# Motor-ready linear slide, 220 mm

## Who needs it and why
Builders of laboratory and light positioning machines need to move a small tool or sample along one horizontal line. They want a finished slide with a carriage, sold without motor, driver, switches or cables. They fit their own.

## Targets
- Stroke: 220 mm
- Payload: 5 kg, centred on top of the carriage
- Push and pull: 100 N at the carriage's top face, at 40 mm/s
- Resolution: 0.025 mm per full step or finer, with a 200-step motor
- No free play on reversal, even after wear
- Survives a motor stalled at 0.6 N m at either end of the stroke
- At most 380 mm long, 75 mm wide and 70 mm high, without motor
- At most 1.5 kg, without motor

## Must fit
- NEMA 23 stepper: four M4 screws on a 47.14 mm square, 38.1 mm pilot, 6.35 mm shaft up to 24 mm long
- The builder's plate: M4 screws from below; the motor may hang past the plate's edge
- The user's tools: M4 screws, on the carriage's top or side
- Limit switches on M3 nuts, added by the builder

## Environment
Clean, dry, indoor rooms. The builder adds any guard.

## Business
- 300 a year
- Middle price: cost matters, but so does smooth, exact motion

## Maker
A small machine shop. Tooling money covers one simple tool for the whole product. One fitter assembles with hand tools, and nothing may be ground or shimmed to a measured size.

# The design

**What turns the motor into 220 mm of travel**

The resolution decides the drive. A toothed belt on even a small 12-tooth, 2 mm pulley moves 24 mm per turn, or 0.12 mm per step, so it needs a gearbox. A screw with an 8 mm lead gives 0.04 mm and also misses. A 4 mm lead gives 0.02 mm per step and asks for 600 rpm at 40 mm/s. A ball screw would do it too, but 100 N doesn't justify its price. I take a rolled stainless Tr10 x 4 lead screw with two starts.

The diameter comes from the end of the screw, not from strength. Tr10 has a 7.5 mm root, which leaves a shoulder for a 6 mm bearing journal. A Tr8 with the same 2 mm pitch has a 5.5 mm root and leaves none.

Torque at full thrust is 100 N x 4.5 mm x tan(8° + 9°) = 0.14 N m. With the nut's drag I allow 0.2 N m, against the motor's 0.6. The price of an 8° lead angle is that the screw can't be trusted to lock itself. The brief is horizontal, so I accept that; anyone who stands the slide upright must add a brake.

**Where the guide goes**

The NEMA 23 face puts the screw's axis 28.5 mm above the lowest point. I want the screw inside the beam, with the nut reaching the carriage through a window in the top.

Two rails on top, one each side of that window, would be the symmetrical answer. Size 9 guide blocks are 20 mm wide, so a beam as wide as both and the window would measure 14 + 2 x 20 = 54 mm. The stack would be 68 mm high, and there would be a second rail to buy and set parallel. One rail on the beam's side needs none of this: the beam stays 38 mm square and the slide 60 mm high.

A common size 15 rail, 24 mm high with its block, would make the slide 79 mm wide, over the limit. The miniature size 9, with a guide height of 10 mm, makes it 65 mm. Two blocks 36 mm apart carry everything. The payload, taken above the screw, sits 22.7 mm from the rail's tracks and rolls them by 50 N x 22.7 mm = 1.1 N m. Thrust at the top face, 31.5 mm above the screw, adds 100 x 31.5 / 36 = 88 N up on one block and down on the other. Each block is rated 1.86 kN.

I'd like to cover the window. Bellows that fold to an eighth of their length need about 31 mm beside the carriage at each end. The motor end has that room, but the far end would grow by some 20 mm, and the brief leaves any guard to the builder. The window stays open, and the clean room in the brief makes that tolerable.

**One beam, one die**

A 27 mm bore with a 14 mm window along 314 mm is slow to mill from bar and easy to extrude, so the one tool I may buy is an extrusion die. The material is 6063-T6. The same section in steel would weigh 0.49 x 7.85 / 2.7 = 1.4 kg and use up nearly the whole mass limit. Three channels beside the bore keep the walls even, and four T-slots come free with the die.

The upper front slot holds a tapped steel strip for the rail's sixteen M3 screws. A seat milled 0.5 mm deep gives the rail a true face and a lower edge to line up on. The roll tips the rail about its edge with 1,130 / 4.5 = 250 N, shared by about three screws. The two back slots take the builder's switches; a 7 mm entry at mid-length lets the nuts in. The underside has four pairs of M4 holes.

**Holding the screw without play**

The nut is a bought anti-backlash unit in PTFE-filled acetal, rated 110 N. A self-locking cam ring holds its halves on opposite flanks and follows wear, so thrust passes through solid parts both ways. A spring-loaded nut is cheaper, but it gives way once thrust exceeds its spring. Each half has π x 9 x 1 x 10 = 283 mm² of flank. That makes 0.35 MPa at 0.29 m/s, or 0.10 MPa m/s, and the take-up's preload comes on top. Whether this grade bears that dry isn't shown; I need its maker's limit before release.

At the motor end a face-to-face pair of 726A angular contact bearings arrives ground to its preload, so the fitter sets nothing. The pair slides into the bearing head. A threaded ring clamps the outer rings and a fine-thread nut the inner ones. At the far end a 625 bearing in the end cap lets the screw float, with 2 mm between its shoulder and the bearing.

The head is a flange with a 31 mm tongue that fills the beam's bore and window. The coupling turns inside it, a size 19 Oldham rated 1.7 N m that takes 0.2 mm of offset. A rigid sleeve would put the motor's run-out on the bearings. The motor side of the coupling is my own hub in 303 stainless, with a slit socket that a bought clamp collar squeezes onto the shaft. The collar ships loose. The user puts it on the hub, fits the motor and tightens it through a slot in the back of the motor block.

**Letting things find their line**

An extrusion is never exact, so the screw must find the rail's line. The head's tongue has 0.6 mm of play in the bore, and its screws have 0.5 mm in their holes. The nut carrier hangs under the carriage on two M5 screws in 6.6 mm holes. The fitter tightens these with the carriage at the far end, then the motor block's screws with it at the motor end. At the far end this corrects only sideways. Height there rests on how exactly the cap, beam and carriage are machined, a weak spot that stays open. Either their tolerances, added up, prove small enough for the nut, or the cap's countersunk screws must give way to ones with play, so that it can be lined up too.

The other aluminium pieces I make are 6061-T6, milled or turned and anodised. At 300 a year no mould or casting tool would pay. The carriage is one milled L, because a bolted corner would have to be squared at assembly.

**Assembly and service**

The strip, rail and guide blocks go on first. The head, bearings, screw, nut and coupling are built on the bench as one drive, with the screw held by flats on its tail. The drive slides into the beam from the motor end; then come the motor block, end cap and carriage. The coupling's clamp screw is reached through a hole under the tongue, so only with the drive out. To service it, take off the tool and the motor, undo the M5 screws and the motor block and pull the drive out. No cable crosses a moving joint.

**Stalling on the stops**

The carrier's rib meets the head or the cap, with both guide blocks still wholly on the rail. At 0.6 N m and low friction the screw pushes 600 / (4.5 x tan 14°) = about 540 N. The drive bearing's limit along the axis is about 0.94 kN / 0.33 = 2,850 N. The carrier's wall, at its weakest section across the nut's hole, sees 540 x 7 / 78 mm³ = 48 MPa, against a yield of about 240 MPa. The rib touches about 16 mm above the screw, and that couple puts 540 x 16 / 36 = 240 N on each guide block. The nut is the doubtful piece: 1.9 MPa on its flanks is mild, but 540 N is five times its working load. Its maker must allow that at standstill, or a stronger nut goes in.

**Check against the brief**

- Stroke: met only without switches, with nothing to spare. The window is 272 mm between the tongues, less a 52 mm carrier, which leaves 220 mm from stop to stop. Limit switches take a little of it, so with them it is missed: beam, rail and screw must grow by as much.
- Payload: met on the block ratings, with 25 + 88 N on the worse block and 1,130 / 2 / 9 = 63 N on its tracks from the roll, against 1.86 kN. How much roll the rail's fixing over a slot stands is to be tested.
- 100 N at 40 mm/s: the nut has only 10% in hand, and the torque left at 600 rpm depends on the user's motor. To be tested.
- Resolution: met, 0.02 mm per step.
- No free play, and wear: to be tested.
- Stall at 0.6 N m: bearings and carrier hold the steady 540 N; the nut and the collar's grip on the shaft are to be tested. There are no bumpers, so the knock of a stop hit at full speed is to be worked out from the inertia of motor and screw, and tested too.
- Size: met, 342.5 x 65 x 60 mm.
- Mass: met. My first estimate was 1.1 kg; added up piece by piece it is about 1.25 kg.
- Motor, plate, tool and switch interfaces: met. A 24 mm shaft ends 1 mm short of the clamp hub's tenon, and the 6 mm slots take 5.5 mm nuts. Tool screws may enter the carriage's top by 11 mm at most, because the beam and guide blocks lie 1.5 mm below the table's underside.
- Tooling and fitting: met, with one die, drill jigs made in the shop and nothing set to a measured size.
- Price: not costed.

design.py (build123d, millimetres) builds the pieces and their assembly, and ends with product, the parts list, where each made piece names the folder of its shop programs. Its other words: bodies: what moves as one, the first standing still; joins: how the copies of a body hold; joints: a tree, each at 0 in the pose drawn; stops: copies that meet at the end of a range; couples: gears, screws, belts and cables; order: each copy with the way it comes from, and how far; show: about six seconds of the product at work; stands: false if it is held, hung or bolted down; mounted: what a wall, door or bench holds; beside: lies by the product; part_of: the larger machine; carries: the load of its use; yearly: how many are made in a year; spec: the ratings, loads, sizes and flows of such a product; lead: screwed in along its way; tools: tool points with their payload. Part 1 of 2:

FILE: design.py
"""Lead screw slide, 220 mm of travel, with a size 9 ball rail on its side and a NEMA 23 motor face."""
from math import radians, tan

from build123d import *


# Threads: pitch, tap drill and clearance hole
PITCH = {1.6: 0.35, 2.5: 0.45, 3: 0.5, 4: 0.7, 5: 0.8, 6: 0.75, 16: 1, 22: 1}  # fine from M6 up
TAP_DRILL = {3: 2.5, 4: 3.3, 5: 4.2, 22: 21}
CLEARANCE = {3: 3.4, 4: 4.5, 16: 16.2}
DRILL_POINT = 118
LEAD_IN = 0.4  # chamfer on bores, spigots and shaft ends
FIT = 0.02  # taken off the diameter of a shaft that slides into an H7 bore
BEARING_FIT, BEARING_PRESS = 0.01, 0.015  # play of a ring that slides on or in and is clamped; grip of one that is pressed in (N7)

# Screws: thread and length; ISO 4762 head and key; ISO 7089 washer: bore, outside, thickness
RAIL_SCREW, GUIDE_SCREW, HANGER_SCREW, COLLAR_SCREW = (3, 8), (3, 6), (5, 12), (2.5, 8)
HUB_SCREW, BLOCK_SCREW, CAP_SCREW = (2.5, 8), (4, 25), (3, 10)
SOCKET_HEADS = {2.5: (4.5, 2), 3: (5.5, 2.5), 4: (7, 3), 5: (8.5, 4)}
HANGER_WASHER = (5.3, 10, 1)

# Beam
BEAM_LENGTH = 314
BEAM_SIZE = 38
BEAM_CORNER = 2
WINDOW = 14  # the opening along its top
LIP_RADIUS = 0.6
BORE = 27
THROAT_RADIUS = 5  # between bore and window
RELIEF_REACH = 16  # three channels beside the bore keep the walls even
SIDE_RELIEF, FLOOR_RELIEF, RELIEF_RADIUS = 8, 12, 1
SLOT_OFFSET = 9  # T-slots above and below the axis
SLOT_MOUTH = 3.5
SLOT_LIP, SLOT_WIDTH, SLOT_ROOM, SLOT_DEPTH, SLOT_RADIUS = 2, 6, 3.3, 6, 0.4
PORT_THREAD, PORT_PITCH, PORT_DEPTH = BLOCK_SCREW[0], (22, 29), 12  # tapped holes in the motor end
CAP_THREAD, CAP_PORT_PITCH, CAP_PORT_DEPTH = CAP_SCREW[0], (21, 27), 8  # tapped holes in the far end
PORT_RUN_OUT = 3  # drilled beyond the thread
SEAT_DEPTH, SEAT_WIDTH = 0.5, 10  # milled seat; its lower edge lines up the rail
MOUNT_THREAD, MOUNT_PAIRS, MOUNT_PITCH = 4, 4, (20, 80)  # tapped holes in the underside, across and along
MOUNT_DEPTH, MOUNT_DRILL_DEPTH = 6, 7.2
ENTRY, ENTRY_DEPTH, ENTRY_AT = 7, 2.5, -157  # lets the M3 nuts of limit switches into the back slots

# Miniature profile rail, size 9, and its two guide blocks
RAIL_LENGTH, RAIL_WIDTH, RAIL_HEIGHT = 316, 9, 6.5
RAIL_GAP = 0.5  # from the beam's motor end
RAIL_HOLES, RAIL_PITCH, RAIL_FIRST_HOLE = 16, 20, 7
RAIL_HOLE, RAIL_COUNTERBORE, RAIL_SINK = 3.5, 6, 3.5
TRACK_HEIGHT, TRACK_RADIUS, RAIL_EDGE, RAIL_END_CHAMFER = 4.2, 0.8, 0.3, 0.6
GUIDE_HEIGHT, GUIDE_WIDTH, GUIDE_LENGTH, GUIDE_GAP, GUIDE_PLAY = 10, 20, 18.9, 2, 0.1
GUIDE_THREAD, GUIDE_HOLES, GUIDE_THREAD_DEPTH = GUIDE_SCREW[0], (10, 15), 3
GUIDE_SPACING = 36
RETURN_LENGTH, RETURN_INSET = 4.2, 0.2  # the plastic caps that turn the balls round
WIPER_LENGTH, WIPER_SCREW_HEAD, WIPER_SCREW_HEIGHT, WIPER_SCREWS = 0.8, 2.8, 0.7, [(-6.4, 6), (6.4, 6)]
WIPER_THREAD, WIPER_SCREW_LENGTH, WIPER_THREAD_DEPTH = 1.6, 7, 2.8
STRIP_THREAD, STRIP_WIDTH, STRIP_THICKNESS, STRIP_SETBACK = RAIL_SCREW[0], 5.5, 3, 1  # tapped strip under the rail

# Motor block, NEMA 23 face
BLOCK_SIZE, BLOCK_THICKNESS, BLOCK_CORNER = 57, 19, 5.5
MOTOR_PILOT, MOTOR_PILOT_DEPTH, MOTOR_SHAFT = 38.1, 2, 6.35  # NEMA 23
MOTOR_PILOT_PLAY = 0.05
MOTOR_THREAD, MOTOR_HOLES, MOTOR_THREAD_DEPTH, MOTOR_DRILL_DEPTH = 4, 47.14, 10, 13  # NEMA 23
BLOCK_BORE = 26  # centres the block on the head; the collar and its screw's head turn in it
BLOCK_COUNTERBORE, BLOCK_SINK = 8, 9
KEY_SLOT = (18, 7)  # in the back

# Bearing head and end cap: a flange, and a tongue that fills the beam's bore and window
FLANGE_SIZE, FLANGE_CORNER = 36, 1.5
HEAD_FLANGE, HEAD_TONGUE = 6, 31
CAP_FLANGE, CAP_TONGUE = 3.5, 11
TONGUE_PLAY = 0.6  # covers the extrusion's tolerance and lets the head be lined up
TOP_SLOT_WIDTH, HEAD_SLOT_END, CAP_SLOT_WALL = 4, 0.5, 2
TOP_SLOT_DEPTH = 5
SPIGOT_LENGTH, HEAD_CHAMBER = 3, 22.4  # the coupling turns in the chamber
HEAD_WALL, HEAD_OPENING = 2, 16  # the shoulder that the drive bearings' outer rings stop on
HUB_KEY_HOLE = 5  # in the tongue's underside, for the clamp hub's screw
CAP_RELIEF, CAP_RELIEF_DEPTH = 13, 11.5  # clears the far bearing's inner ring and the screw's end
COUNTERSINK = 2.24 * CAP_THREAD  # ISO 10642 head

# Ball bearings: bore, outside, width, inner ring's outside
DRIVE_BEARING = (6, 19, 6, 10.2)  # 726A, a pair ground to its preload, so nothing is set at assembly
FAR_BEARING = (5, 16, 5, 8.5)  # 625
SHIM_BORE, SHIM_OUTSIDE, SHIM_THICKNESS = 6.1, 12, 1  # DIN 988, under the preload nut
PRELOAD_THREAD, PRELOAD_FLATS, PRELOAD_HEIGHT = DRIVE_BEARING[0], 10, 3  # ISO 4035

# Bearing ring: screws into the head and clamps the outer rings of the drive pair
RING_THREAD, RING_LENGTH, RING_NOSE, RING_NOSE_LENGTH = 22, 6, 18.6, 2.5
RING_SLOTS, RING_SLOT_WIDTH, RING_SLOT_DEPTH = 4, 3.5, 1.5  # for a pin socket
RING_REACH, THREAD_CHAMFER = 0.5, 0.7  # the bearings stand proud of their seat; the thread's start

# Oldham coupling, size 19: a clamp hub on the screw, a disc, and the motor hub that the loose collar squeezes
COUPLING, TENON_WIDTH, TENON_HEIGHT, TENON_GRIP = 19, 5, 2.5, 0.04
HUB_LENGTH, HUB_CLAMP, HUB_SLIT, HUB_SCREW_OFFSET, HUB_SCREW_SEAT = 8, 6, 0.5, 5.8, 3
DISC_LENGTH, DISC_BORE, DISC_GROOVE_DEPTH = 7, 8, 2.6  # a motor shaft up to 24 long ends inside the disc
MOTOR_HUB_FLANGE, SHOULDER, SHOULDER_LENGTH = 3.5, 10, 5  # the collar stops on the shoulder
SLIT_WIDTH, SLIT_LENGTH, HUB_CHAMFER = 0.6, 12, 0.3

# Lead screw Tr10 x 4 (P2), right hand, in one piece with its journals
SCREW_MAJOR, SCREW_PITCH, SCREW_STARTS, THREAD_ANGLE = 10, 2, 2, 30
SCREW_ROOT, NUT_MINOR, NUT_ROOT, THREAD_PLAY = 7.5, 8, 10.5, 0.1
PRELOAD_THREAD_LENGTH, DRIVE_END, DRIVE_END_LENGTH = 6.5, 5, 7.5
TAIL_LENGTH, END_FLOAT = 12, 2  # the far journal
TAIL_FLATS, TAIL_FLAT_LENGTH = 4, 4  # hold the screw while the preload nut is tightened
LEAD = SCREW_PITCH * SCREW_STARTS

# Carriage
CARRIAGE_AT = -194
CARRIAGE_LENGTH, CARRIAGE_HEIGHT, TABLE_THICKNESS, LEG_THICKNESS, TABLE_GAP = 58, 42, 11, 8, 1.5
LEDGE_WIDTH = 3  # datum for the guide blocks' sides
GUIDE_COUNTERBORE, GUIDE_SINK = 8, 4.5
HANGER_THREAD, HANGER_PITCH, HANGER_COUNTERBORE, HANGER_SINK = HANGER_SCREW[0], 26, 15, 8.5
HANGER_HOLE = 6.6  # wide, so that the nut finds the screw's line
LOAD_THREAD, LOAD_HOLES, LOAD_FRONT_ROW = 4, (47, 31), -23
LOAD_THREAD_DEPTH, LOAD_DRILL_DEPTH = 7, 9
DOWEL_HOLE = 4

# Nut carrier: a rib under the table and a wall that takes the nut; stations are measured from the carriage's middle
CARRIER_LENGTH = 52  # the rib's ends are the travel's stops
CARRIER_PLAY = 1.6  # covers the extrusion's tolerance and bow
NUT_SEAT, CARRIER_WALL, GUSSET_RADIUS = 16, 6, 5
RIB_UNDERSIDE, STOP_UNDERSIDE = 10.5, 14  # over the nut, and over the socket for its lock nut
KEY_LENGTH, KEY_PLAY = 10, 0.05  # a pad under the rib lies on the nut's flat and takes its torque

# Anti-backlash nut, bought with the screw: lead nut, take-up ring and follower
NUT_OUTSIDE, NUT_FLATS, NUT_BODY, THREADED_LENGTH = 20, 17, 11, 20
NOSE_THREAD, NOSE_NUT_FLATS, NOSE_NUT_HEIGHT = 16, 19, 2.5
BARREL, BARREL_BORE, BARREL_PLAY, TAKE_UP_LENGTH = 15, 11, 0.2, 9
DOG_WIDTH, DOG_LENGTH, DOG_PLAY, WEAR_GAP, TANG_ROOT = 6, 4, 0.05, 1, 1

# Clamp collar, packed loose
COLLAR_BORE, COLLAR_OUTSIDE, COLLAR_WIDTH, COLLAR_SLIT = 8, 16, 8, 0.8
COLLAR_THREAD, COLLAR_SCREW_OFFSET, COLLAR_SCREW_SEAT = COLLAR_SCREW[0], 5.6, 4.5
COLLAR_DIMPLE, COLLAR_DIMPLE_RADIUS, COLLAR_DIMPLE_ANGLE = 2.5, 6, 235  # a shallow hole in its face
COLLAR_AT, COLLAR_TURN = (50.5, -2, 0), -5

# Sizes that follow
AXIS_Z = BLOCK_SIZE / 2
RAIL_BASE = SEAT_DEPTH - BEAM_SIZE / 2
RAIL_STATIONS = [-RAIL_FIRST_HOLE - k * RAIL_PITCH for k in range(RAIL_HOLES)]
STRIP_LENGTH = BEAM_LENGTH - 2 * STRIP_SETBACK
CORNERS = [(1, 1), (-1, 1), (-1, -1), (1, -1)]
PORTS = [(i * PORT_PITCH[0] / 2, j * PORT_PITCH[1] / 2) for i, j in CORNERS]
CAP_PORTS = [(i * CAP_PORT_PITCH[0] / 2, j * CAP_PORT_PITCH[1] / 2) for i, j in CORNERS]
MOTOR_SCREWS = [(i * MOTOR_HOLES / 2, j * MOTOR_HOLES / 2) for i, j in CORNERS]
MOUNTS = [(i * MOUNT_PITCH[0] / 2, (k - (MOUNT_PAIRS - 1) / 2) * MOUNT_PITCH[1] - BEAM_LENGTH / 2) for k in range(MOUNT_PAIRS) for i in (-1, 1)]
HEAD_TOP = HEAD_FLANGE + SPIGOT_LENGTH
HEAD_SEAT, CAP_SEAT = DRIVE_BEARING[1] + BEARING_FIT, FAR_BEARING[1] - BEARING_PRESS
BEARING_BACK = HEAD_WALL - HEAD_TONGUE
BEARING_FRONT = BEARING_BACK + 2 * DRIVE_BEARING[2]
SEAT_MOUTH, RING_TOP = BEARING_FRONT - RING_REACH, BEARING_FRONT + RING_LENGTH
RING_THREAD_END = SEAT_MOUTH + 1.5 * PITCH[RING_THREAD]
HUB_AT = BEARING_FRONT + PRELOAD_THREAD_LENGTH
HUB_SCREW_AT, DISC_AT = HUB_AT + HUB_CLAMP / 2, HUB_AT + HUB_LENGTH
MOTOR_HUB_AT = DISC_AT + DISC_LENGTH
COLLAR_SEAT = MOTOR_HUB_FLANGE + SHOULDER_LENGTH
SOCKET, SOCKET_END = COLLAR_BORE - FIT, COLLAR_SEAT + COLLAR_WIDTH
KEY_SLOT_AT = MOTOR_HUB_AT + COLLAR_SEAT + COLLAR_WIDTH / 2 - HEAD_FLANGE
PILOT_BORE, SPIGOT = MOTOR_PILOT + MOTOR_PILOT_PLAY, BLOCK_BORE - FIT
TABLE_UNDERSIDE = BEAM_SIZE / 2 + TABLE_GAP
TABLE_TOP = TABLE_UNDERSIDE + TABLE_THICKNESS
TABLE_BACK, LEG_BOTTOM = BEAM_SIZE / 2, TABLE_TOP - CARRIAGE_HEIGHT
LEG_INSIDE = RAIL_BASE - GUIDE_HEIGHT
LEG_OUTSIDE = LEG_INSIDE - LEG_THICKNESS
LEDGE_UNDERSIDE = SLOT_OFFSET + GUIDE_WIDTH / 2
GUIDE_STATIONS = [-GUIDE_SPACING / 2, GUIDE_SPACING / 2]
GUIDE_PATTERN = [(i * GUIDE_HOLES[0] / 2, j * GUIDE_HOLES[1] / 2) for i, j in ((-1, -1), (-1, 1), (1, 1), (1, -1))]
GUIDE_SCREWS = [(x + u, SLOT_OFFSET + v) for x in GUIDE_STATIONS for u, v in GUIDE_PATTERN]
HANGERS = [-HANGER_PITCH / 2, HANGER_PITCH / 2]
TOP_HOLES = [(i * LOAD_HOLES[0] / 2, y) for i in (-1, 1) for y in (LOAD_FRONT_ROW, -LOAD_HOLES[1] / 2, LOAD_HOLES[1] / 2)]
UPPER_SIDE_HOLES, LOWER_SIDE_HOLES = ([(i * LOAD_HOLES[0] / 2, SLOT_OFFSET + j * LOAD_HOLES[1] / 2) for i in (-1, 1)] for j in (1, -1))
RIB_WIDTH, WALL_FACE, KEY_UNDERSIDE = WINDOW - CARRIER_PLAY, NUT_SEAT + CARRIER_WALL, NUT_FLATS / 2 + KEY_PLAY
NOSE_LENGTH = THREADED_LENGTH - NUT_BODY
FOLLOWER_FACE = NUT_SEAT - NUT_BODY - TAKE_UP_LENGTH - THREADED_LENGTH
CAP_FACE = CAP_TONGUE - BEAM_LENGTH
THREAD_LENGTH = BEARING_BACK - CAP_FACE - END_FLOAT
TRAVEL = [CAP_FACE + CARRIER_LENGTH / 2 - CARRIAGE_AT, -HEAD_TONGUE - CARRIER_LENGTH / 2 - CARRIAGE_AT]

UP = (Align.CENTER, Align.CENTER, Align.MIN)
DOWN = (Align.CENTER, Align.CENTER, Align.MAX)


def drill_point(d):
    return d / 2 / tan(radians(DRILL_POINT / 2))


def turned(*outline):
    """A body of revolution about z, from (radius, z) corners."""
    with BuildPart() as body:
        with BuildSketch(Plane.XZ):
            Polygon(*outline, align=None)
        revolve(axis=Axis.Z)
    return body.part


def blind_tapped_hole(d, thread_depth, drill_depth):
    """Runs down from z = 0 and ends in the drill's point."""
    core = TAP_DRILL[d] / 2
    return turned((0, 0), (d / 2, 0), (d / 2, -thread_depth), (core, -thread_depth), (core, -drill_depth), (0, -drill_depth - drill_point(2 * core)))


def rims(part, d, z):
    """The circular edges of that diameter about the z axis, at height z."""
    return [e for e in part.edges().filter_by(GeomType.CIRCLE) if abs(2 * e.radius - d) < 1e-3 and (e.arc_center - Vector(0, 0, z)).length < 1e-3]


def keyhole(play, top):
    """The beam's bore and window, less the play: the section of both tongues and of the nut carrier."""
    with BuildSketch() as section:
        Circle((BORE - play) / 2)
        Rectangle(WINDOW - play, top, align=(Align.CENTER, Align.MIN))
        fillet(section.vertices().filter_by(lambda v: 0 < v.Y < top - 1), THROAT_RADIUS)
    return section.sketch


def beam_section():
    """The extrusion: x across, y up, the screw at the origin."""
    side = BEAM_SIZE / 2
    with BuildSketch() as room:
        add(keyhole(0, BEAM_SIZE))
        RectangleRounded(2 * RELIEF_REACH, SIDE_RELIEF, RELIEF_RADIUS)
        RectangleRounded(FLOOR_RELIEF, RELIEF_REACH, RELIEF_RADIUS, align=(Align.CENTER, Align.MAX))
        fillet(room.vertices().filter_by(lambda v: abs(Vector(v).length - BORE / 2) < 1e-3 and v.Y < SIDE_RELIEF and abs(v.X) > 1 and abs(v.Y) > 1), RELIEF_RADIUS)
    with BuildSketch() as slot:
        half = [(1, SLOT_MOUTH / 2), (-SLOT_LIP, SLOT_MOUTH / 2), (-SLOT_LIP, SLOT_WIDTH / 2), (-SLOT_LIP - SLOT_ROOM, SLOT_WIDTH / 2), (-SLOT_DEPTH, SLOT_MOUTH / 2)]
        Polygon(*half, *[(x, -y) for x, y in reversed(half)], align=None)
        fillet(slot.vertices().filter_by(lambda v: v.X < 0), SLOT_RADIUS)
    with BuildSketch() as section:
        RectangleRounded(BEAM_SIZE, BEAM_SIZE, BEAM_CORNER)
        add(room.sketch, mode=Mode.SUBTRACT)
        with Locations(*[Location((i * side, j * SLOT_OFFSET), 90 - 90 * i) for i in (1, -1) for j in (1, -1)]):
            add(slot.sketch, mode=Mode.SUBTRACT)
        fillet(section.vertices().filter_by(lambda v: abs(v.Y - side) < 1e-3 and abs(v.X) < WINDOW), LIP_RADIUS)
        fillet(section.vertices().filter_by(lambda v: abs(abs(v.X) - side) < 1e-3 and abs(v.Y) < SLOT_OFFSET + SLOT_MOUTH), SLOT_RADIUS)
    return section.sketch


def make_beam():
    """Runs from its motor end at z = 0 toward -z; the rail is on its -x side."""
    with BuildPart() as beam:
        extrude(beam_section(), amount=BEAM_LENGTH, dir=(0, 0, -1))
        with Locations((RAIL_BASE, SLOT_OFFSET - RAIL_WIDTH / 2, 0)):
            Box(SEAT_DEPTH, SEAT_WIDTH, BEAM_LENGTH, align=(Align.MAX, Align.MIN, Align.MAX), mode=Mode.SUBTRACT)
        with Locations(*PORTS):
            add(blind_tapped_hole(PORT_THREAD, PORT_DEPTH, PORT_DEPTH + PORT_RUN_OUT), mode=Mode.SUBTRACT)
        with Locations(Plane.YX.offset(BEAM_LENGTH)), Locations(*[(y, x) for x, y in CAP_PORTS]):
            add(blind_tapped_hole(CAP_THREAD, CAP_PORT_DEPTH, CAP_PORT_DEPTH + PORT_RUN_OUT), mode=Mode.SUBTRACT)
        with Locations(Plane.XZ.offset(BEAM_SIZE / 2)), Locations(*MOUNTS):
            add(blind_tapped_hole(MOUNT_THREAD, MOUNT_DEPTH, MOUNT_DRILL_DEPTH), mode=Mode.SUBTRACT)
        with Locations(Plane.YZ.offset(BEAM_SIZE / 2)), Locations((-SLOT_OFFSET, ENTRY_AT), (SLOT_OFFSET, ENTRY_AT)):
            Hole(ENTRY / 2, ENTRY_DEPTH)
    return beam.part


def make_nut_strip():
    """x = 0 is the beam's motor end; the face that bears on the slot's lips is z = 0."""
    with BuildPart() as strip:
        with Locations((-STRIP_SETBACK, 0, 0)):
            Box(STRIP_LENGTH, STRIP_WIDTH, STRIP_THICKNESS, align=(Align.MAX, Align.CENTER, Align.MAX))
        with Locations(*[(x, 0, 0) for x in RAIL_STATIONS]):
            Hole(STRIP_THREAD / 2)
    return strip.part


def block_outline():
    with BuildSketch() as outline:
        Rectangle(BLOCK_SIZE, BLOCK_SIZE)
        chamfer(outline.vertices(), BLOCK_CORNER)
    return outline.sketch


def make_motor_block():
    """z = 0 lies on the bearing head; the motor bolts to the top."""
    with BuildPart() as block:
        extrude(block_outline(), amount=BLOCK_THICKNESS)
        with Locations((0, 0, BLOCK_THICKNESS)):
            CounterBoreHole(BLOCK_BORE / 2, PILOT_BORE / 2, MOTOR_PILOT_DEPTH)
        chamfer(rims(block, BLOCK_BORE, 0) + rims(block, PILOT_BORE, BLOCK_THICKNESS), LEAD_IN)
        with Locations((0, 0, BLOCK_THICKNESS)):
            with Locations(*PORTS):
                CounterBoreHole(CLEARANCE[PORT_THREAD] / 2, BLOCK_COUNTERBORE / 2, BLOCK_SINK)
            with Locations(*MOTOR_SCREWS):
                add(blind_tapped_hole(MOTOR_THREAD, MOTOR_THREAD_DEPTH, MOTOR_DRILL_DEPTH), mode=Mode.SUBTRACT)
        with BuildSketch(Plane.YZ), Locations((0, KEY_SLOT_AT)):
            SlotOverall(*KEY_SLOT)
        extrude(amount=BLOCK_SIZE / 2, mode=Mode.SUBTRACT)
    return block.part


def flange_outline():
    with BuildSketch() as outline:
        RectangleRounded(FLANGE_SIZE, FLANGE_SIZE, FLANGE_CORNER)
    return outline.sketch


def top_slot(z0, z1):
    """The round-ended slot in a tongue's top, between those ends."""
    with BuildPart() as slot:
        with BuildSketch(Plane.XZ.offset(-FLANGE_SIZE / 2)), Locations((0, (z0 + z1) / 2)):
            SlotOverall(z1 - z0, TOP_SLOT_WIDTH, rotation=90)
        extrude(amount=TOP_SLOT_DEPTH)
    return slot.part


def make_bearing_head():
    """z = 0 lies on the beam's end; the tongue points to -z."""
    with BuildPart() as head:
        extrude(keyhole(TONGUE_PLAY, FLANGE_SIZE / 2), amount=HEAD_TONGUE, dir=(0, 0, -1))
        chamfer(head.faces().sort_by(Axis.Z)[0].edges(), LEAD_IN)
        extrude(flange_outline(), amount=HEAD_FLANGE)
        Cylinder(SPIGOT / 2, HEAD_TOP, align=UP)
        bores = [(HEAD_CHAMBER, RING_TOP), (RING_THREAD, RING_THREAD_END), (TAP_DRILL[RING_THREAD], SEAT_MOUTH), (HEAD_SEAT, BEARING_BACK), (HEAD_OPENING, -HEAD_TONGUE)]
        with Locations((0, 0, HEAD_TOP)):
            for d, floor in bores:
                Hole(d / 2, HEAD_TOP - floor)
        chamfer(rims(head, SPIGOT, HEAD_TOP) + rims(head, HEAD_CHAMBER, HEAD_TOP) + rims(head, HEAD_SEAT, SEAT_MOUTH), LEAD_IN)
        with Locations(*PORTS):
            Hole(CLEARANCE[PORT_THREAD] / 2)
        add(top_slot(-HEAD_TONGUE - TOP_SLOT_WIDTH, HEAD_SLOT_END), mode=Mode.SUBTRACT)
        with BuildSketch(Plane.XZ), Locations((HUB_SCREW_OFFSET, HUB_SCREW_AT)):
            Circle(HUB_KEY_HOLE / 2)
        extrude(amount=BORE / 2, mode=Mode.SUBTRACT)
    return head.part


def make_bearing_ring():
    """z = 0 bears on the outer ring; the slots are at the top."""
    bore, nose, thread = HEAD_OPENING / 2, RING_NOSE / 2, RING_THREAD / 2
    with BuildPart() as part:
        add(turned((bore, 0), (nose, 0), (nose, RING_NOSE_LENGTH), (thread, RING_NOSE_LENGTH), (thread, RING_LENGTH), (bore, RING_LENGTH)))
        chamfer(rims(part, RING_THREAD, RING_NOSE_LENGTH), THREAD_CHAMFER)
        chamfer(rims(part, RING_NOSE, 0), HUB_CHAMFER)
        with Locations((0, 0, RING_LENGTH)), PolarLocations(thread, RING_SLOTS):
            Box(RING_THREAD / 2, RING_SLOT_WIDTH, RING_SLOT_DEPTH, align=DOWN, mode=Mode.SUBTRACT)
    return part.part


def make_end_cap():
    """z = 0 lies on the beam's far end; the tongue points to +z."""
    with BuildPart() as cap:
        extrude(keyhole(TONGUE_PLAY, FLANGE_SIZE / 2), amount=CAP_TONGUE, dir=(0, 0, 1))
        chamfer(cap.faces().sort_by(Axis.Z)[-1].edges(), LEAD_IN)
        extrude(flange_outline(), amount=-CAP_FLANGE)
        with Locations((0, 0, CAP_TONGUE)):
            CounterBoreHole(CAP_RELIEF / 2, CAP_SEAT / 2, FAR_BEARING[2], CAP_RELIEF_DEPTH)
        chamfer(rims(cap, CAP_SEAT, CAP_TONGUE), LEAD_IN)
        with Locations(Plane.YX.offset(CAP_FLANGE)), Locations(*[(y, x) for x, y in CAP_PORTS]):
            CounterSinkHole(CLEARANCE[CAP_THREAD] / 2, COUNTERSINK / 2, CAP_FLANGE, 90)
        add(top_slot(-CAP_FLANGE - TOP_SLOT_WIDTH, CAP_TONGUE - CAP_SLOT_WALL), mode=Mode.SUBTRACT)
    return cap.part


def make_carriage():
    """The origin lies on the screw's axis, under the middle of the table."""
    with BuildPart() as carriage:
        with BuildSketch(Plane.YZ):
            Polygon((TABLE_BACK, TABLE_TOP), (LEG_OUTSIDE, TABLE_TOP), (LEG_OUTSIDE, LEG_BOTTOM), (LEG_INSIDE, LEG_BOTTOM), (LEG_INSIDE, LEDGE_UNDERSIDE),
                    (LEG_INSIDE + LEDGE_WIDTH, LEDGE_UNDERSIDE), (LEG_INSIDE + LEDGE_WIDTH, TABLE_UNDERSIDE), (TABLE_BACK, TABLE_UNDERSIDE), align=None)
        extrude(amount=CARRIAGE_LENGTH / 2, both=True)
        load_hole = blind_tapped_hole(LOAD_THREAD, LOAD_THREAD_DEPTH, LOAD_DRILL_DEPTH)
        with Locations((0, 0, TABLE_TOP)):
            with Locations(*[(x, 0) for x in HANGERS]):
                CounterBoreHole(HANGER_HOLE / 2, HANGER_COUNTERBORE / 2, HANGER_SINK, TABLE_THICKNESS)
            with Locations(*TOP_HOLES):
                Hole(LOAD_THREAD / 2, TABLE_THICKNESS)
        with Locations(Plane.XZ.offset(-LEG_OUTSIDE)):
            with Locations(*GUIDE_SCREWS):
                CounterBoreHole(CLEARANCE[GUIDE_THREAD] / 2, GUIDE_COUNTERBORE / 2, GUIDE_SINK, LEG_THICKNESS)
            with Locations(*UPPER_SIDE_HOLES):
                add(load_hole, mode=Mode.SUBTRACT)
            with Locations(*LOWER_SIDE_HOLES):
                Hole(LOAD_THREAD / 2, LEG_THICKNESS)
            with Locations((0, SLOT_OFFSET)):
                Hole(DOWEL_HOLE / 2, LEG_THICKNESS)
    return carriage.part


def make_nut_carrier():
    """Lies along z about the carriage's middle; its rib reaches up through the window to the table."""
    end = CARRIER_LENGTH / 2
    with BuildPart() as carrier:
        extrude(keyhole(CARRIER_PLAY, TABLE_UNDERSIDE), amount=end, both=True)
        with BuildSketch(Plane.YZ):
            Polygon((-BORE, -end), (RIB_UNDERSIDE, -end), (RIB_UNDERSIDE, NUT_SEAT - KEY_LENGTH), (KEY_UNDERSIDE, NUT_SEAT - KEY_LENGTH),
                    (KEY_UNDERSIDE, NUT_SEAT), (-BORE, NUT_SEAT), align=None)
            Polygon((-BORE, WALL_FACE), (STOP_UNDERSIDE, WALL_FACE), (STOP_UNDERSIDE, end), (-BORE, end), align=None)
        extrude(amount=BORE, both=True, mode=Mode.SUBTRACT)
        with BuildSketch(Plane.XZ), Locations(*[(i * (RIB_WIDTH + BORE) / 2, NUT_SEAT) for i in (-1, 1)]):
            RectangleRounded(BORE, CARRIER_LENGTH, GUSSET_RADIUS, align=(Align.CENTER, Align.MAX))
        extrude(amount=-TABLE_UNDERSIDE, mode=Mode.SUBTRACT)
        with Locations((0, 0, WALL_FACE)):
            Hole(CLEARANCE[NOSE_THREAD] / 2, CARRIER_WALL)
        with BuildSketch(Plane.XZ), Locations(*[(0, z) for z in HANGERS]):
            Circle(HANGER_THREAD / 2)
        extrude(amount=-TABLE_UNDERSIDE, mode=Mode.SUBTRACT)
    return carrier.part


def groove_width(d, inside):
    """Axial width of the trapezoidal thread's groove at that diameter."""
    flare = (d - SCREW_MAJOR + SCREW_PITCH / 2) * tan(radians(THREAD_ANGLE / 2))
    return SCREW_PITCH / 2 + (THREAD_PLAY - flare if inside else flare)


def thread_turn(root, crest):
    """One turn of the groove, from its root to just past the crests; it starts on +x at z = 0."""
    inside = root > crest
    past = crest + (-0.4 if inside else 0.4)
    a, b = groove_width(root, inside) / 2, groove_width(past, inside) / 2
    with BuildPart() as turn:
        with BuildLine() as path:
            Helix(LEAD, LEAD, root / 2)
        with BuildSketch(Plane.XZ):
            Polygon((root / 2, -a), (past / 2, -b), (past / 2, b), (root / 2, a), align=None)
        sweep(path=path.line, is_frenet=True)
    return turn.part


def thread_stations(z0, z1, phase):
    """Where the turns of both starts begin, to cover z0 to z1."""
    first = z0 - LEAD - SCREW_PITCH + (phase - z0) % SCREW_PITCH
    return [(0, 0, first + k * SCREW_PITCH) for k in range(int((z1 - first) / SCREW_PITCH) + 2)]


def nut_phase(station, side):
    """Where a groove crosses +x in a nut at that station, when the nut bears on one flank of the screw."""
    return (BEARING_BACK - CARRIAGE_AT - station + SCREW_PITCH / 2 + side * THREAD_PLAY / 2) % SCREW_PITCH


NUT_PHASE, FOLLOWER_PHASE = nut_phase(NUT_SEAT, 1), nut_phase(FOLLOWER_FACE, -1)


def make_lead_nut():
    """z = 0 is the shoulder that lies on the carrier's wall; the threaded nose points to +z, the slotted barrel to -z."""
    nose, body, barrel = NOSE_THREAD / 2, NUT_OUTSIDE / 2, BARREL / 2
    end = TANG_ROOT + WEAR_GAP - NUT_BODY - TAKE_UP_LENGTH
    with BuildPart() as nut:
        add(turned((NUT_MINOR / 2, NOSE_LENGTH), (nose, NOSE_LENGTH), (nose, 0), (body, 0), (body, -NUT_BODY), (barrel, -NUT_BODY), (barrel, end),
                   (BARREL_BORE / 2, end), (BARREL_BORE / 2, -NUT_BODY), (NUT_MINOR / 2, -NUT_BODY)))
        chamfer(rims(nut, NOSE_THREAD, NOSE_LENGTH) + rims(nut, NUT_OUTSIDE, 0), LEAD_IN)
        with BuildSketch():
            Rectangle(2 * NUT_OUTSIDE, 2 * NUT_OUTSIDE)
            Rectangle(2 * NUT_OUTSIDE, NUT_FLATS, mode=Mode.SUBTRACT)
        extrude(amount=-NUT_BODY, mode=Mode.SUBTRACT)
        with Locations((0, 0, end)):
            Box(NUT_OUTSIDE, DOG_WIDTH, DOG_LENGTH, align=UP, mode=Mode.SUBTRACT)
        groove = thread_turn(NUT_ROOT, NUT_MINOR)
        for station in thread_stations(-NUT_BODY, NOSE_LENGTH, NUT_PHASE):
            with Locations(station):
                add(groove, mode=Mode.SUBTRACT)
    return nut.part


def make_follower():
    """z = 0 is its free end; the tang points to +z, into the lead nut's slot."""
    body, barrel, end = NUT_OUTSIDE / 2, BARREL / 2, THREADED_LENGTH + TANG_ROOT + DOG_LENGTH
    with BuildPart() as follower:
        add(turned((NUT_MINOR / 2, 0), (body, 0), (body, THREADED_LENGTH), (barrel, THREADED_LENGTH), (barrel, end),
                   (BARREL_BORE / 2, end), (BARREL_BORE / 2, THREADED_LENGTH), (NUT_MINOR / 2, THREADED_LENGTH)))
        chamfer(rims(follower, NUT_OUTSIDE, 0), LEAD_IN)
        with BuildSketch(Plane.XY.offset(end)):
            Rectangle(NUT_OUTSIDE, NUT_OUTSIDE)
            Rectangle(NUT_OUTSIDE, DOG_WIDTH - DOG_PLAY, mode=Mode.SUBTRACT)
        extrude(amount=-DOG_LENGTH, mode=Mode.SUBTRACT)
        groove = thread_turn(NUT_ROOT, NUT_MINOR)
        for station in thread_stations(0, THREADED_LENGTH, FOLLOWER_PHASE):
            with Locations(station):
                add(groove, mode=Mode.SUBTRACT)
    return follower.part


def ring(bore, outside, width):
    with BuildPart() as part:
        Cylinder(outside / 2, width, align=UP)
        Hole(bore / 2)
    return part.part


def make_take_up_ring():
    """Stands between lead nut and follower and holds them on opposite flanks; the thrust passes through it, not through a spring."""
    return ring(BARREL + BARREL_PLAY, NUT_OUTSIDE, TAKE_UP_LENGTH)


def tenon(bore, height):
    """The ridge of an Oldham hub, along y, from z = 0."""
    with BuildPart() as part:
        with BuildSketch():
            Circle(COUPLING / 2)
            Rectangle(TENON_WIDTH, COUPLING, mode=Mode.INTERSECT)
            Circle(bore / 2, mode=Mode.SUBTRACT)
        extrude(amount=height)
    return part.part


def clamp_screw_hole(d, seat, reach):
    """Along z across a slit at z = 0: the thread below, the clearance and the head's counterbore above."""
    clear, head = d / 2 + 0.1, SOCKET_HEADS[d][0] / 2 + 0.15
    return turned((0, -reach), (d / 2, -reach), (d / 2, 0), (clear, 0), (clear, seat), (head, seat), (head, reach), (0, reach))


def make_clamp_hub():
    """z = 0 stops on the screw's shoulder; slit toward +x, with the screw's head toward -y."""
    with BuildPart() as hub:
        add(ring(DRIVE_END, COUPLING, HUB_LENGTH))
        chamfer(rims(hub, DRIVE_END, 0) + rims(hub, COUPLING, 0), HUB_CHAMFER)
        with Locations((0, 0, HUB_LENGTH)):
            add(tenon(DRIVE_END, TENON_HEIGHT))
        Box(COUPLING, HUB_SLIT, HUB_CLAMP, align=(Align.MIN, Align.CENTER, Align.MIN), mode=Mode.SUBTRACT)
        with Locations((0, HUB_SLIT / 2, HUB_CLAMP)):
            Box(COUPLING, COUPLING, HUB_SLIT, align=(Align.CENTER, Align.MAX, Align.MIN), mode=Mode.SUBTRACT)
        with Locations(Plane.XZ), Locations((HUB_SCREW_OFFSET, HUB_CLAMP / 2)):
            add(clamp_screw_hole(HUB_SCREW[0], HUB_SCREW_SEAT, COUPLING), mode=Mode.SUBTRACT)
    return hub.part


def make_coupling_disc():
    """Its two grooves cross, and grip the tenons without play."""
    flank = (TENON_WIDTH - TENON_GRIP) / 2
    half = [(flank + HUB_CHAMFER, 0), (flank, HUB_CHAMFER), (flank, DISC_GROOVE_DEPTH)]
    with BuildPart() as groove:
        with BuildSketch(Plane.XZ):
            Polygon(*half, *[(-x, z) for x, z in reversed(half)], align=None)
        extrude(amount=COUPLING, both=True)
    with BuildPart() as disc:
        add(ring(DISC_BORE, COUPLING, DISC_LENGTH))
        with Locations((0, 0, 0), Location((0, 0, DISC_LENGTH), (180, 0, 90))):
            add(groove.part, mode=Mode.SUBTRACT)
    return disc.part


def make_motor_hub():
    """z = 0 lies on the coupling's disc; the slit socket takes the 6.35 mm shaft of a NEMA 23 motor, which passes right through."""
    shaft, flange, shoulder, socket = MOTOR_SHAFT / 2, COUPLING / 2, SHOULDER / 2, SOCKET / 2
    with BuildPart() as hub:
        add(turned((shaft, 0), (flange, 0), (flange, MOTOR_HUB_FLANGE), (shoulder, MOTOR_HUB_FLANGE), (shoulder, COLLAR_SEAT), (socket, COLLAR_SEAT),
                   (socket, SOCKET_END), (shaft, SOCKET_END)))
        chamfer(rims(hub, SOCKET, SOCKET_END) + rims(hub, MOTOR_SHAFT, SOCKET_END) + rims(hub, COUPLING, MOTOR_HUB_FLANGE), HUB_CHAMFER)
        add(tenon(MOTOR_SHAFT, -TENON_HEIGHT))
        with Locations((0, 0, SOCKET_END)), PolarLocations(0, 2, angular_range=180):
            Box(COUPLING, SLIT_WIDTH, SLIT_LENGTH, align=DOWN, mode=Mode.SUBTRACT)
    return hub.part


def make_lead_screw():
    """z = 0 is the shoulder that meets the drive bearings; the thread runs toward -z."""
    journal, drive_end, far_journal = (d - BEARING_FIT for d in (DRIVE_BEARING[0], DRIVE_END, FAR_BEARING[0]))
    hub_seat = HUB_AT - BEARING_BACK
    groove = thread_turn(SCREW_ROOT, SCREW_MAJOR)
    with BuildPart() as threaded:
        Cylinder(SCREW_MAJOR / 2, LEAD, align=DOWN)
        for station in thread_stations(-LEAD, 0, 0):
            with Locations(station):
                add(groove, mode=Mode.SUBTRACT)
    with BuildPart() as neck:
        Cylinder(journal / 2, hub_seat, align=UP)
        Cylinder(drive_end / 2, hub_seat + DRIVE_END_LENGTH, align=UP)
        chamfer(rims(neck, drive_end, hub_seat + DRIVE_END_LENGTH), LEAD_IN)
    with BuildPart() as tail:
        with Locations((0, 0, -THREAD_LENGTH)):
            Cylinder(far_journal / 2, TAIL_LENGTH, align=DOWN)
        chamfer(rims(tail, far_journal, -THREAD_LENGTH - TAIL_LENGTH), LEAD_IN)
        with BuildSketch(Plane.XY.offset(-THREAD_LENGTH - TAIL_LENGTH)):
            Rectangle(SCREW_MAJOR, SCREW_MAJOR)
            Rectangle(SCREW_MAJOR, TAIL_FLATS, mode=Mode.SUBTRACT)
        extrude(amount=TAIL_FLAT_LENGTH, mode=Mode.SUBTRACT)
    lengths = [Pos(0, 0, -k * LEAD) * threaded.part for k in range(THREAD_LENGTH // LEAD)]
    return neck.part.fuse(*lengths, tail.part, glue=True)


def rail_section(play):
    """Across the rail, which runs along x with its base on z = 0."""
    with BuildSketch(Plane.YZ) as section:
        Rectangle(RAIL_WIDTH + 2 * play, RAIL_HEIGHT + play, align=(Align.CENTER, Align.MIN))
        chamfer(section.vertices().group_by(Axis.Y)[-1], RAIL_EDGE)
        with Locations((-RAIL_WIDTH / 2 - play, TRACK_HEIGHT), (RAIL_WIDTH / 2 + play, TRACK_HEIGHT)):
            Circle(TRACK_RADIUS - play / 2, mode=Mode.SUBTRACT)
    return section.sketch


def make_rail():
    """x = 0 is the beam's motor end; the chamfered ends lead the guide blocks on."""
    with BuildPart() as rail:
        with Locations((-RAIL_GAP, 0, 0)):
            Box(RAIL_LENGTH, RAIL_WIDTH, RAIL_HEIGHT, align=(Align.MAX, Align.CENTER, Align.MIN))
        chamfer(rail.edges().filter_by(Axis.X, reverse=True), RAIL_END_CHAMFER)
        extrude(Pos(-RAIL_GAP, 0, 0) * rail_section(0), amount=RAIL_LENGTH, dir=(-1, 0, 0), mode=Mode.INTERSECT)
        with Locations(*[(x, 0, RAIL_HEIGHT) for x in RAIL_STATIONS]):
            CounterBoreHole(RAIL_HOLE / 2, RAIL_COUNTERBORE / 2, RAIL_SINK)
    return rail.part


def saddle(length, inset):
    """A length of guide block, from x = 0, astride the rail."""
    with BuildPart() as part:
        with Locations((0, 0, GUIDE_GAP)):
            Box(length, GUIDE_WIDTH - 2 * inset, GUIDE_HEIGHT - GUIDE_GAP - inset, align=(Align.MIN, Align.CENTER, Align.MIN))
        chamfer(part.edges().filter_by(Axis.X), RAIL_EDGE)
        extrude(rail_section(GUIDE_PLAY), amount=length, dir=(1, 0, 0), mode=Mode.SUBTRACT)
    return part.part


def make_guide_block():
    with BuildPart() as block:
        with Locations((-GUIDE_LENGTH / 2, 0, 0)):
            add(saddle(GUIDE_LENGTH, 0))
        with Locations((0, 0, GUIDE_HEIGHT)), Locations(*GUIDE_PATTERN):
            Hole(GUIDE_THREAD / 2, GUIDE_THREAD_DEPTH)
        with Locations(*[Plane.YZ.offset(way * GUIDE_LENGTH / 2) for way in (-1, 1)]), Locations(*WIPER_SCREWS):
            Hole(WIPER_THREAD / 2, WIPER_THREAD_DEPTH)
    return block.part


def guide_end(length):
    with BuildPart() as end:
        add(saddle(length, RETURN_INSET))
        with Locations(Plane.YZ), Locations(*WIPER_SCREWS):
            Hole(WIPER_THREAD / 2 + 0.1)
    return end.part


def make_return_cap():
    return guide_end(RETURN_LENGTH)


def make_wiper():
    return guide_end(WIPER_LENGTH)


def make_wiper_screw():
    """A flat pan head with a cross recess."""
    with BuildPart() as screw:
        Cylinder(WIPER_SCREW_HEAD / 2, WIPER_SCREW_HEIGHT, align=UP)
        fillet(rims(screw, WIPER_SCREW_HEAD, WIPER_SCREW_HEIGHT), WIPER_SCREW_HEIGHT / 2)
        Cylinder(WIPER_THREAD / 2, WIPER_SCREW_LENGTH, align=DOWN)
        with Locations((0, 0, WIPER_SCREW_HEIGHT)), PolarLocations(0, 2, angular_range=180):
            Box(WIPER_THREAD * 0.9, WIPER_THREAD / 4, WIPER_SCREW_HEIGHT * 0.8, align=DOWN, mode=Mode.SUBTRACT)
    return screw.part


def inner_ring(bearing):
    bore, _, width, shoulder = bearing
    return ring(bore, shoulder, width)


def outer_ring(bearing):
    """With its two shields, which lie a little below the faces."""
    _, outside, width, shoulder = bearing
    gap, land, step = shoulder / 2 + 0.1, outside / 2 - 1.1, 0.3
    with BuildPart() as part:
        add(turned((gap, step), (land, step), (land, 0), (outside / 2, 0), (outside / 2, width), (land, width), (land, width - step), (gap, width - step)))
        chamfer(rims(part, outside, 0), step)
    return part.part


def make_drive_bearing_inner_ring():
    return inner_ring(DRIVE_BEARING)


def make_drive_bearing_outer_ring():
    return outer_ring(DRIVE_BEARING)


def make_far_bearing_inner_ring():
    return inner_ring(FAR_BEARING)


def make_far_bearing_outer_ring():
    return outer_ring(FAR_BEARING)


def make_shim():
    return ring(SHIM_BORE, SHIM_OUTSIDE, SHIM_THICKNESS)


def hexagon_nut(d, across, height):
    flats, corner, bevel = across / 2, 0.6 * across, 0.06 * across
    with BuildPart() as nut:
        with BuildSketch():
            RegularPolygon(flats, 6, major_radius=False)
        extrude(amount=height)
        add(turned((0, 0), (flats - 0.2, 0), (corner, bevel), (corner, height - bevel), (flats - 0.2, height), (0, height)), mode=Mode.INTERSECT)
        Hole(d / 2)
    return nut.part


def make_preload_nut():
    return hexagon_nut(PRELOAD_THREAD, PRELOAD_FLATS, PRELOAD_HEIGHT)


def make_nose_nut():
    return hexagon_nut(NOSE_THREAD, NOSE_NUT_FLATS, NOSE_NUT_HEIGHT)


def make_clamp_collar():
    """Slit toward +x; the screw crosses the slit along y."""
    screw = Plane((COLLAR_SCREW_OFFSET, 0, COLLAR_WIDTH / 2), z_dir=(0, 1, 0))
    with BuildPart() as collar:
        add(ring(COLLAR_BORE, COLLAR_OUTSIDE, COLLAR_WIDTH))
        chamfer(collar.edges().filter_by(GeomType.CIRCLE), LEAD_IN)
        Box(COLLAR_OUTSIDE, COLLAR_SLIT, COLLAR_WIDTH, align=(Align.MIN, Align.CENTER, Align.MIN), mode=Mode.SUBTRACT)
        with Locations((0, 0, COLLAR_WIDTH)), PolarLocations(COLLAR_DIMPLE_RADIUS, 1, COLLAR_DIMPLE_ANGLE):
            Hole(COLLAR_DIMPLE / 2, COLLAR_DIMPLE)
        with Locations(screw):
            add(clamp_screw_hole(COLLAR_THREAD, COLLAR_SCREW_SEAT, COLLAR_OUTSIDE), mode=Mode.SUBTRACT)
    return collar.part


def socket_screw(d, length):
    head, key = SOCKET_HEADS[d]
    tip, edge = 0.12 * d, 0.08 * d
    with BuildPart() as screw:
        add(turned((0, -length), (d / 2 - tip, -length), (d / 2, tip - length), (d / 2, 0), (head / 2, 0), (head / 2, d - edge), (head / 2 - edge, d), (0, d)))
        with BuildSketch(Plane.XY.offset(d)):
            RegularPolygon(key / 2, 6, major_radius=False)
        extrude(amount=-0.55 * d, mode=Mode.SUBTRACT)
    return screw.part


def make_rail_screw():
    return socket_screw(*RAIL_SCREW)


def make_guide_screw():
    return socket_screw(*GUIDE_SCREW)


def make_hub_screw():
    return socket_screw(*HUB_SCREW)


def make_block_screw():
    return socket_screw(*BLOCK_SCREW)


def make_hanger_screw():
    return socket_screw(*HANGER_SCREW)


def make_collar_screw():
    return socket_screw(*COLLAR_SCREW)


def make_cap_screw():
    """Countersunk, ISO 10642."""
    d, length = CAP_SCREW
    head, key, tip = COUNTERSINK, 2 * d / 3, 0.1 * d
    with BuildPart() as screw:
        add(turned((0, -length), (d / 2 - tip, -length), (d / 2, tip - length), (d / 2, (d - head) / 2), (head / 2, 0), (0, 0)))
        with BuildSketch():
            RegularPolygon(key / 2, 6, major_radius=False)
        extrude(amount=-0.45 * d, mode=Mode.SUBTRACT)
    return screw.part


def make_hanger_washer():
    return ring(*HANGER_WASHER)


def on_axis(x, across=0, up=0, way=1):
    """A piece's z along the screw (toward the motor if way is 1), its y up."""
    return Location(Plane((x, across, AXIS_Z + up), x_dir=(0, way, 0), z_dir=(way, 0, 0)))


def on_side(x, y, up=SLOT_OFFSET, way=1):
    """A piece's z out of the rail's side of the beam."""
    return Location(Plane((x, y, AXIS_Z + up), x_dir=(way, 0, 0), z_dir=(0, -1, 0)))

if __name__ == "__main__":
    rail_screw, guide_screw, block_screw, cap_screw = make_rail_screw(), make_guide_screw(), make_block_screw(), make_cap_screw()
    hanger_screw, hanger_washer = make_hanger_screw(), make_hanger_washer()
    guide_block, return_cap, wiper, wiper_screw = make_guide_block(), make_return_cap(), make_wiper(), make_wiper_screw()
    drive_inner, drive_outer = make_drive_bearing_inner_ring(), make_drive_bearing_outer_ring()
    drive_bearings = [on_axis(BEARING_BACK), on_axis(BEARING_FRONT, way=-1)]
    far_bearing = on_axis(CAP_FACE - FAR_BEARING[2])
    guide_ends = [on_side(CARRIAGE_AT + x + way * GUIDE_LENGTH / 2, RAIL_BASE, way=way) for x in GUIDE_STATIONS for way in (-1, 1)]
    hanger_seats = [Location((CARRIAGE_AT + x, 0, AXIS_Z + TABLE_TOP - HANGER_SINK)) for x in HANGERS]
    collar_place = Location(COLLAR_AT, (0, 0, COLLAR_TURN))
    assembly = Compound(children=[
        on_axis(0) * make_beam(),  # Beam-1
        on_side(0, SLOT_LIP - BEAM_SIZE / 2) * make_nut_strip(),  # Nut strip-1
        on_side(0, RAIL_BASE) * make_rail(),  # Rail-1
        *[on_side(x, RAIL_BASE - RAIL_HEIGHT + RAIL_SINK) * rail_screw for x in RAIL_STATIONS],  # Rail screw
        on_axis(0) * make_bearing_head(),  # Bearing head-1
        on_axis(HEAD_FLANGE) * make_motor_block(),  # Motor block-1
        *[on_axis(HEAD_FLANGE + BLOCK_THICKNESS - BLOCK_SINK, *port) * block_screw for port in PORTS],  # Block screw
        on_axis(-BEAM_LENGTH) * make_end_cap(),  # End cap-1
        *[on_axis(-BEAM_LENGTH - CAP_FLANGE, *port, way=-1) * cap_screw for port in CAP_PORTS],  # Cap screw
        *[place * drive_outer for place in drive_bearings],  # Drive bearing outer ring
        *[place * drive_inner for place in drive_bearings],  # Drive bearing inner ring
        far_bearing * make_far_bearing_outer_ring(),  # Far bearing outer ring-1
        far_bearing * make_far_bearing_inner_ring(),  # Far bearing inner ring-1
        on_axis(BEARING_FRONT) * make_bearing_ring(),  # Bearing ring-1
        on_axis(BEARING_BACK) * make_lead_screw(),  # Lead screw-1
        on_axis(BEARING_FRONT) * make_shim(),  # Shim-1
        on_axis(BEARING_FRONT + SHIM_THICKNESS) * make_preload_nut(),  # Preload nut-1
        on_axis(HUB_AT) * make_clamp_hub(),  # Clamp hub-1
        on_axis(HUB_SCREW_AT, HUB_SCREW_OFFSET, -HUB_SCREW_SEAT) * Rot(90, 0, 0) * make_hub_screw(),  # Hub screw-1
        on_axis(DISC_AT) * make_coupling_disc(),  # Coupling disc-1
        on_axis(MOTOR_HUB_AT) * Rot(0, 0, 90) * make_motor_hub(),  # Motor hub-1
        Location((CARRIAGE_AT, 0, AXIS_Z)) * make_carriage(),  # Carriage-1
        *[on_side(CARRIAGE_AT + x, RAIL_BASE) * guide_block for x in GUIDE_STATIONS],  # Guide block
        *[end * return_cap for end in guide_ends],  # Return cap
        *[end * Pos(RETURN_LENGTH, 0, 0) * wiper for end in guide_ends],  # Wiper
        *[end * Location((RETURN_LENGTH + WIPER_LENGTH, y, z), (0, 90, 0)) * wiper_screw for end in guide_ends for y, z in WIPER_SCREWS],  # Wiper screw
        *[on_side(CARRIAGE_AT + x, LEG_OUTSIDE + GUIDE_SINK, up) * guide_screw for x, up in GUIDE_SCREWS],  # Guide screw
        on_axis(CARRIAGE_AT) * make_nut_carrier(),  # Nut carrier-1
        *[seat * hanger_washer for seat in hanger_seats],  # Hanger washer
        *[seat * Pos(0, 0, HANGER_WASHER[2]) * hanger_screw for seat in hanger_seats],  # Hanger screw
        on_axis(CARRIAGE_AT + NUT_SEAT) * make_lead_nut(),  # Lead nut-1
        on_axis(CARRIAGE_AT + FOLLOWER_FACE + THREADED_LENGTH) * make_take_up_ring(),  # Take-up ring-1
        on_axis(CARRIAGE_AT + FOLLOWER_FACE) * make_follower(),  # Follower-1
        on_axis(CARRIAGE_AT + WALL_FACE) * make_nose_nut(),  # Nose nut-1
        collar_place * make_clamp_collar(),  # Clamp collar-1
        collar_place * Location((COLLAR_SCREW_OFFSET, COLLAR_SCREW_SEAT, COLLAR_WIDTH / 2), (-90, 0, 0)) * make_collar_screw(),  # Collar screw-1
    ])


def copies(name, count):
    return [f"{name}-{k + 1}" for k in range(count)]


def made(folder, material="aluminium 6061-T6", finish="black anodised"):
    return {"folder": folder, "material": material, "finish": finish}


def bought_screw(size, standard="ISO4762", finish="blackened steel"):
    return {"bought": f"{standard} M{size[0]}x{size[1]}", "finish": finish}


def female(d, start, end):
    return {"male": False, "d": d, "pitch": PITCH[d], "from": start, "to": end}


def male(d, z0, z1):
    return {"male": True, "d": d, "pitch": PITCH[d], "from": [0, 0, z0], "to": [0, 0, z1]}


GUIDE = f"profile rail and carriage miniature 9, standard, {RAIL_LENGTH} long, two carriages, 1.86 kN each"
DRIVE_PAIR = "angular contact ball bearing 726A 6 x 19 x 6, sealed, of a preloaded face-to-face pair, 0.94 kN static"
NUT = "anti-backlash lead screw nut Tr10 x 4 (P2), PTFE-filled acetal, self-locking cam take-up, nose M16 x 1, 110 N working load"
OLDHAM = "Oldham coupling 19, clamp hub bored 5 and through-bored acetal disc, 1.7 N m, 0.2 offset"
NUT_PARTS = ["Lead nut-1", "Take-up ring-1", "Follower-1"]
GUIDE_PARTS = copies("Guide block", 2) + copies("Return cap", 4) + copies("Wiper", 4) + copies("Wiper screw", 8)
CARRIAGE_ORIGIN, TOOL_POINT = [CARRIAGE_AT, 0, AXIS_Z], [CARRIAGE_AT, 0, AXIS_Z + TABLE_TOP]
PAYLOAD, THRUST, MOTOR_TORQUE = 5, 100, 600  # kg; N; N mm, half the holding torque of a usual NEMA 23 stepper
TO_MOTOR, TO_FAR_END, FRONT, ABOVE, BELOW = [1, 0, 0], [-1, 0, 0], [0, -1, 0], [0, 0, 1], [0, 0, -1]

# The slide is sold without motor, switches or cables, so it has no drive and no electrics of its own.
# Torque: motor shaft, motor hub under the collar, coupling disc, clamp hub, lead screw; 0.2 N m give 100 N, 600 rpm give 40 mm/s.
# Thrust: carriage, nut carrier, lead nut or follower, lead screw, drive bearings, bearing head, beam.
# The motor's driver is set to 0.6 N m, which stalls on a stop with 540 N; the full 1.2 N m give 1070 N, and a drive bearing's static limit along the axis is 2850 N.
# The nut runs dry: at 100 N and 600 rpm its flanks bear 0.35 MPa at 0.29 m/s.
# The screw doesn't lock itself and the window is open: the machine's builder adds limit switches, a guard and, if it stands upright, a brake.
product = {
    "name": "Lead screw slide with side rail",
    "yearly": 300,
    "pieces": {
        "Beam": made("beam", "aluminium 6063-T6"),
        "Nut strip": made("nut_strip", "mild steel S235", "zinc steel"),
        "Bearing head": made("bearing_head") | {"threads": [female(RING_THREAD, [0, 0, RING_TOP], [0, 0, RING_THREAD_END])]},
        "Bearing ring": made("bearing_ring") | {"threads": [male(RING_THREAD, RING_NOSE_LENGTH, RING_LENGTH)]},
        "Motor block": made("motor_block"),
        "End cap": made("end_cap"),
        "Carriage": made("carriage"),
        "Nut carrier": made("nut_carrier"),
        "Motor hub": made("motor_hub", "stainless steel 303", "stainless steel"),
        "Clamp hub": {"bought": OLDHAM, "material": "aluminium 7075-T6", "finish": "aluminium", "grams": 5.5,
                      "threads": [female(HUB_SCREW[0], [HUB_SCREW_OFFSET, HUB_SLIT / 2, HUB_CLAMP / 2], [HUB_SCREW_OFFSET, COUPLING / 3, HUB_CLAMP / 2])]},
        "Coupling disc": {"bought": OLDHAM, "material": "acetal (POM)", "finish": "black plastic", "grams": 1.9},
        "Lead screw": {"bought": "rolled lead screw Tr10 x 4 (P2), ends machined to order", "material": "stainless steel 303", "finish": "stainless steel", "grams": 140,
                       "threads": [male(PRELOAD_THREAD, BEARING_FRONT - BEARING_BACK, HUB_AT - BEARING_BACK)]},
        "Lead nut": {"bought": NUT, "material": "acetal (POM)", "finish": "black plastic", "grams": 6.2, "threads": [male(NOSE_THREAD, 0, NOSE_LENGTH)]},
        "Follower": {"bought": NUT, "material": "acetal (POM)", "finish": "black plastic", "grams": 7.8},
        "Take-up ring": {"bought": NUT, "material": "acetal (POM)", "finish": "black plastic", "grams": 3},
        "Nose nut": {"bought": "hex lock nut M16x1, 19 across flats, 2.5 high", "material": "steel", "finish": "blackened steel", "grams": 2.2,
                     "threads": [female(NOSE_THREAD, [0, 0, 0], [0, 0, NOSE_NUT_HEIGHT])]},
        "Rail": {"bought": GUIDE, "material": "bearing steel", "finish": "ground steel", "grams": 120},
        "Guide block": {"bought": GUIDE, "material": "bearing steel", "finish": "ground steel", "grams": 14,
                        "threads": [female(GUIDE_THREAD, [x, y, GUIDE_HEIGHT], [x, y, GUIDE_HEIGHT - GUIDE_THREAD_DEPTH]) for x, y in GUIDE_PATTERN]
                        + [female(WIPER_THREAD, [i * GUIDE_LENGTH / 2, y, z], [i * (GUIDE_LENGTH / 2 - WIPER_THREAD_DEPTH), y, z]) for i in (-1, 1) for y, z in WIPER_SCREWS]},
        "Return cap": {"bought": GUIDE, "material": "acetal (POM)", "finish": "#24508f plastic", "grams": 0.7},
        "Wiper": {"bought": GUIDE, "material": "rubber NBR", "finish": "black rubber", "grams": 0.1},
        "Wiper screw": {"bought": GUIDE, "material": "stainless steel 304", "finish": "stainless steel", "grams": 0.1,
                        "threads": [male(WIPER_THREAD, 0, -WIPER_SCREW_LENGTH)]},
        "Drive bearing outer ring": {"bought": DRIVE_PAIR, "material": "bearing steel", "finish": "ground steel", "grams": 5.6},
        "Drive bearing inner ring": {"bought": DRIVE_PAIR, "material": "bearing steel", "finish": "ground steel", "grams": 2.4},
        "Far bearing outer ring": {"bought": "BEARING 625"},
        "Far bearing inner ring": {"bought": "BEARING 625"},
        "Shim": {"bought": "shim ring 6 x 12 x 1, steel, DIN 988", "material": "steel", "finish": "steel", "grams": 0.7},
        "Preload nut": {"bought": "ISO4035 M6x0.75"},
        "Rail screw": bought_screw(RAIL_SCREW),
        "Guide screw": bought_screw(GUIDE_SCREW),
        "Block screw": bought_screw(BLOCK_SCREW),
        "Cap screw": bought_screw(CAP_SCREW, "ISO10642"),
        "Hanger screw": bought_screw(HANGER_SCREW, finish="stainless steel"),
        "Hanger washer": {"bought": "ISO7089 M5", "finish": "blackened steel"},
        "Hub screw": bought_screw(HUB_SCREW),  # comes in the clamp hub
        "Clamp collar": {"bought": "one-piece clamp collar 8 x 16 x 8", "material": "steel", "finish": "blackened steel", "grams": 6,
                         "threads": [female(COLLAR_THREAD, [COLLAR_SCREW_OFFSET, -COLLAR_SLIT / 2, COLLAR_WIDTH / 2], [COLLAR_SCREW_OFFSET, -COLLAR_OUTSIDE / 3, COLLAR_WIDTH / 2])]},
        "Collar screw": bought_screw(COLLAR_SCREW),  # comes in the collar
    },
    "bodies": {
        "frame": ["Beam-1"],
        "screw": ["Lead screw-1", "Shim-1", "Preload nut-1", "Clamp hub-1", "Hub screw-1", "Coupling disc-1", "Motor hub-1",
                  *copies("Drive bearing inner ring", 2), "Far bearing inner ring-1"],
        "carriage": ["Carriage-1", *GUIDE_PARTS, *copies("Guide screw", 8), "Nut carrier-1", *copies("Hanger screw", 2), *copies("Hanger washer", 2),
                     *NUT_PARTS, "Nose nut-1"],
    },
    "joins": [
        ["Far bearing outer ring-1", "End cap-1", "press"],
        ["Clamp hub-1", "Lead screw-1", "clamp"],
        ["Coupling disc-1", "Motor hub-1", "clamp"],  # the groove's walls spring over the tenon
        ["Preload nut-1", "Lead screw-1", "glue"],
        ["Bearing ring-1", "Bearing head-1", "glue"],
        *[[screw, "Nut carrier-1", "glue"] for screw in copies("Hanger screw", 2)],
    ],
    "joints": [
        {"name": "screw", "type": "hinge", "on": "frame", "moves": "screw", "at": [0, 0, AXIS_Z], "axis": TO_FAR_END, "range": [end * 360 / LEAD for end in TRAVEL]},
        {"name": "travel", "type": "slide", "on": "frame", "moves": "carriage", "at": [CARRIAGE_AT, RAIL_BASE - TRACK_HEIGHT, AXIS_Z + SLOT_OFFSET], "axis": TO_MOTOR, "range": TRAVEL},
    ],
    "couples": [{"follows": "travel", "drive": "screw", "ratio": LEAD / 360, "between": ["Lead nut-1", "Lead screw-1"], "starts": SCREW_STARTS}],
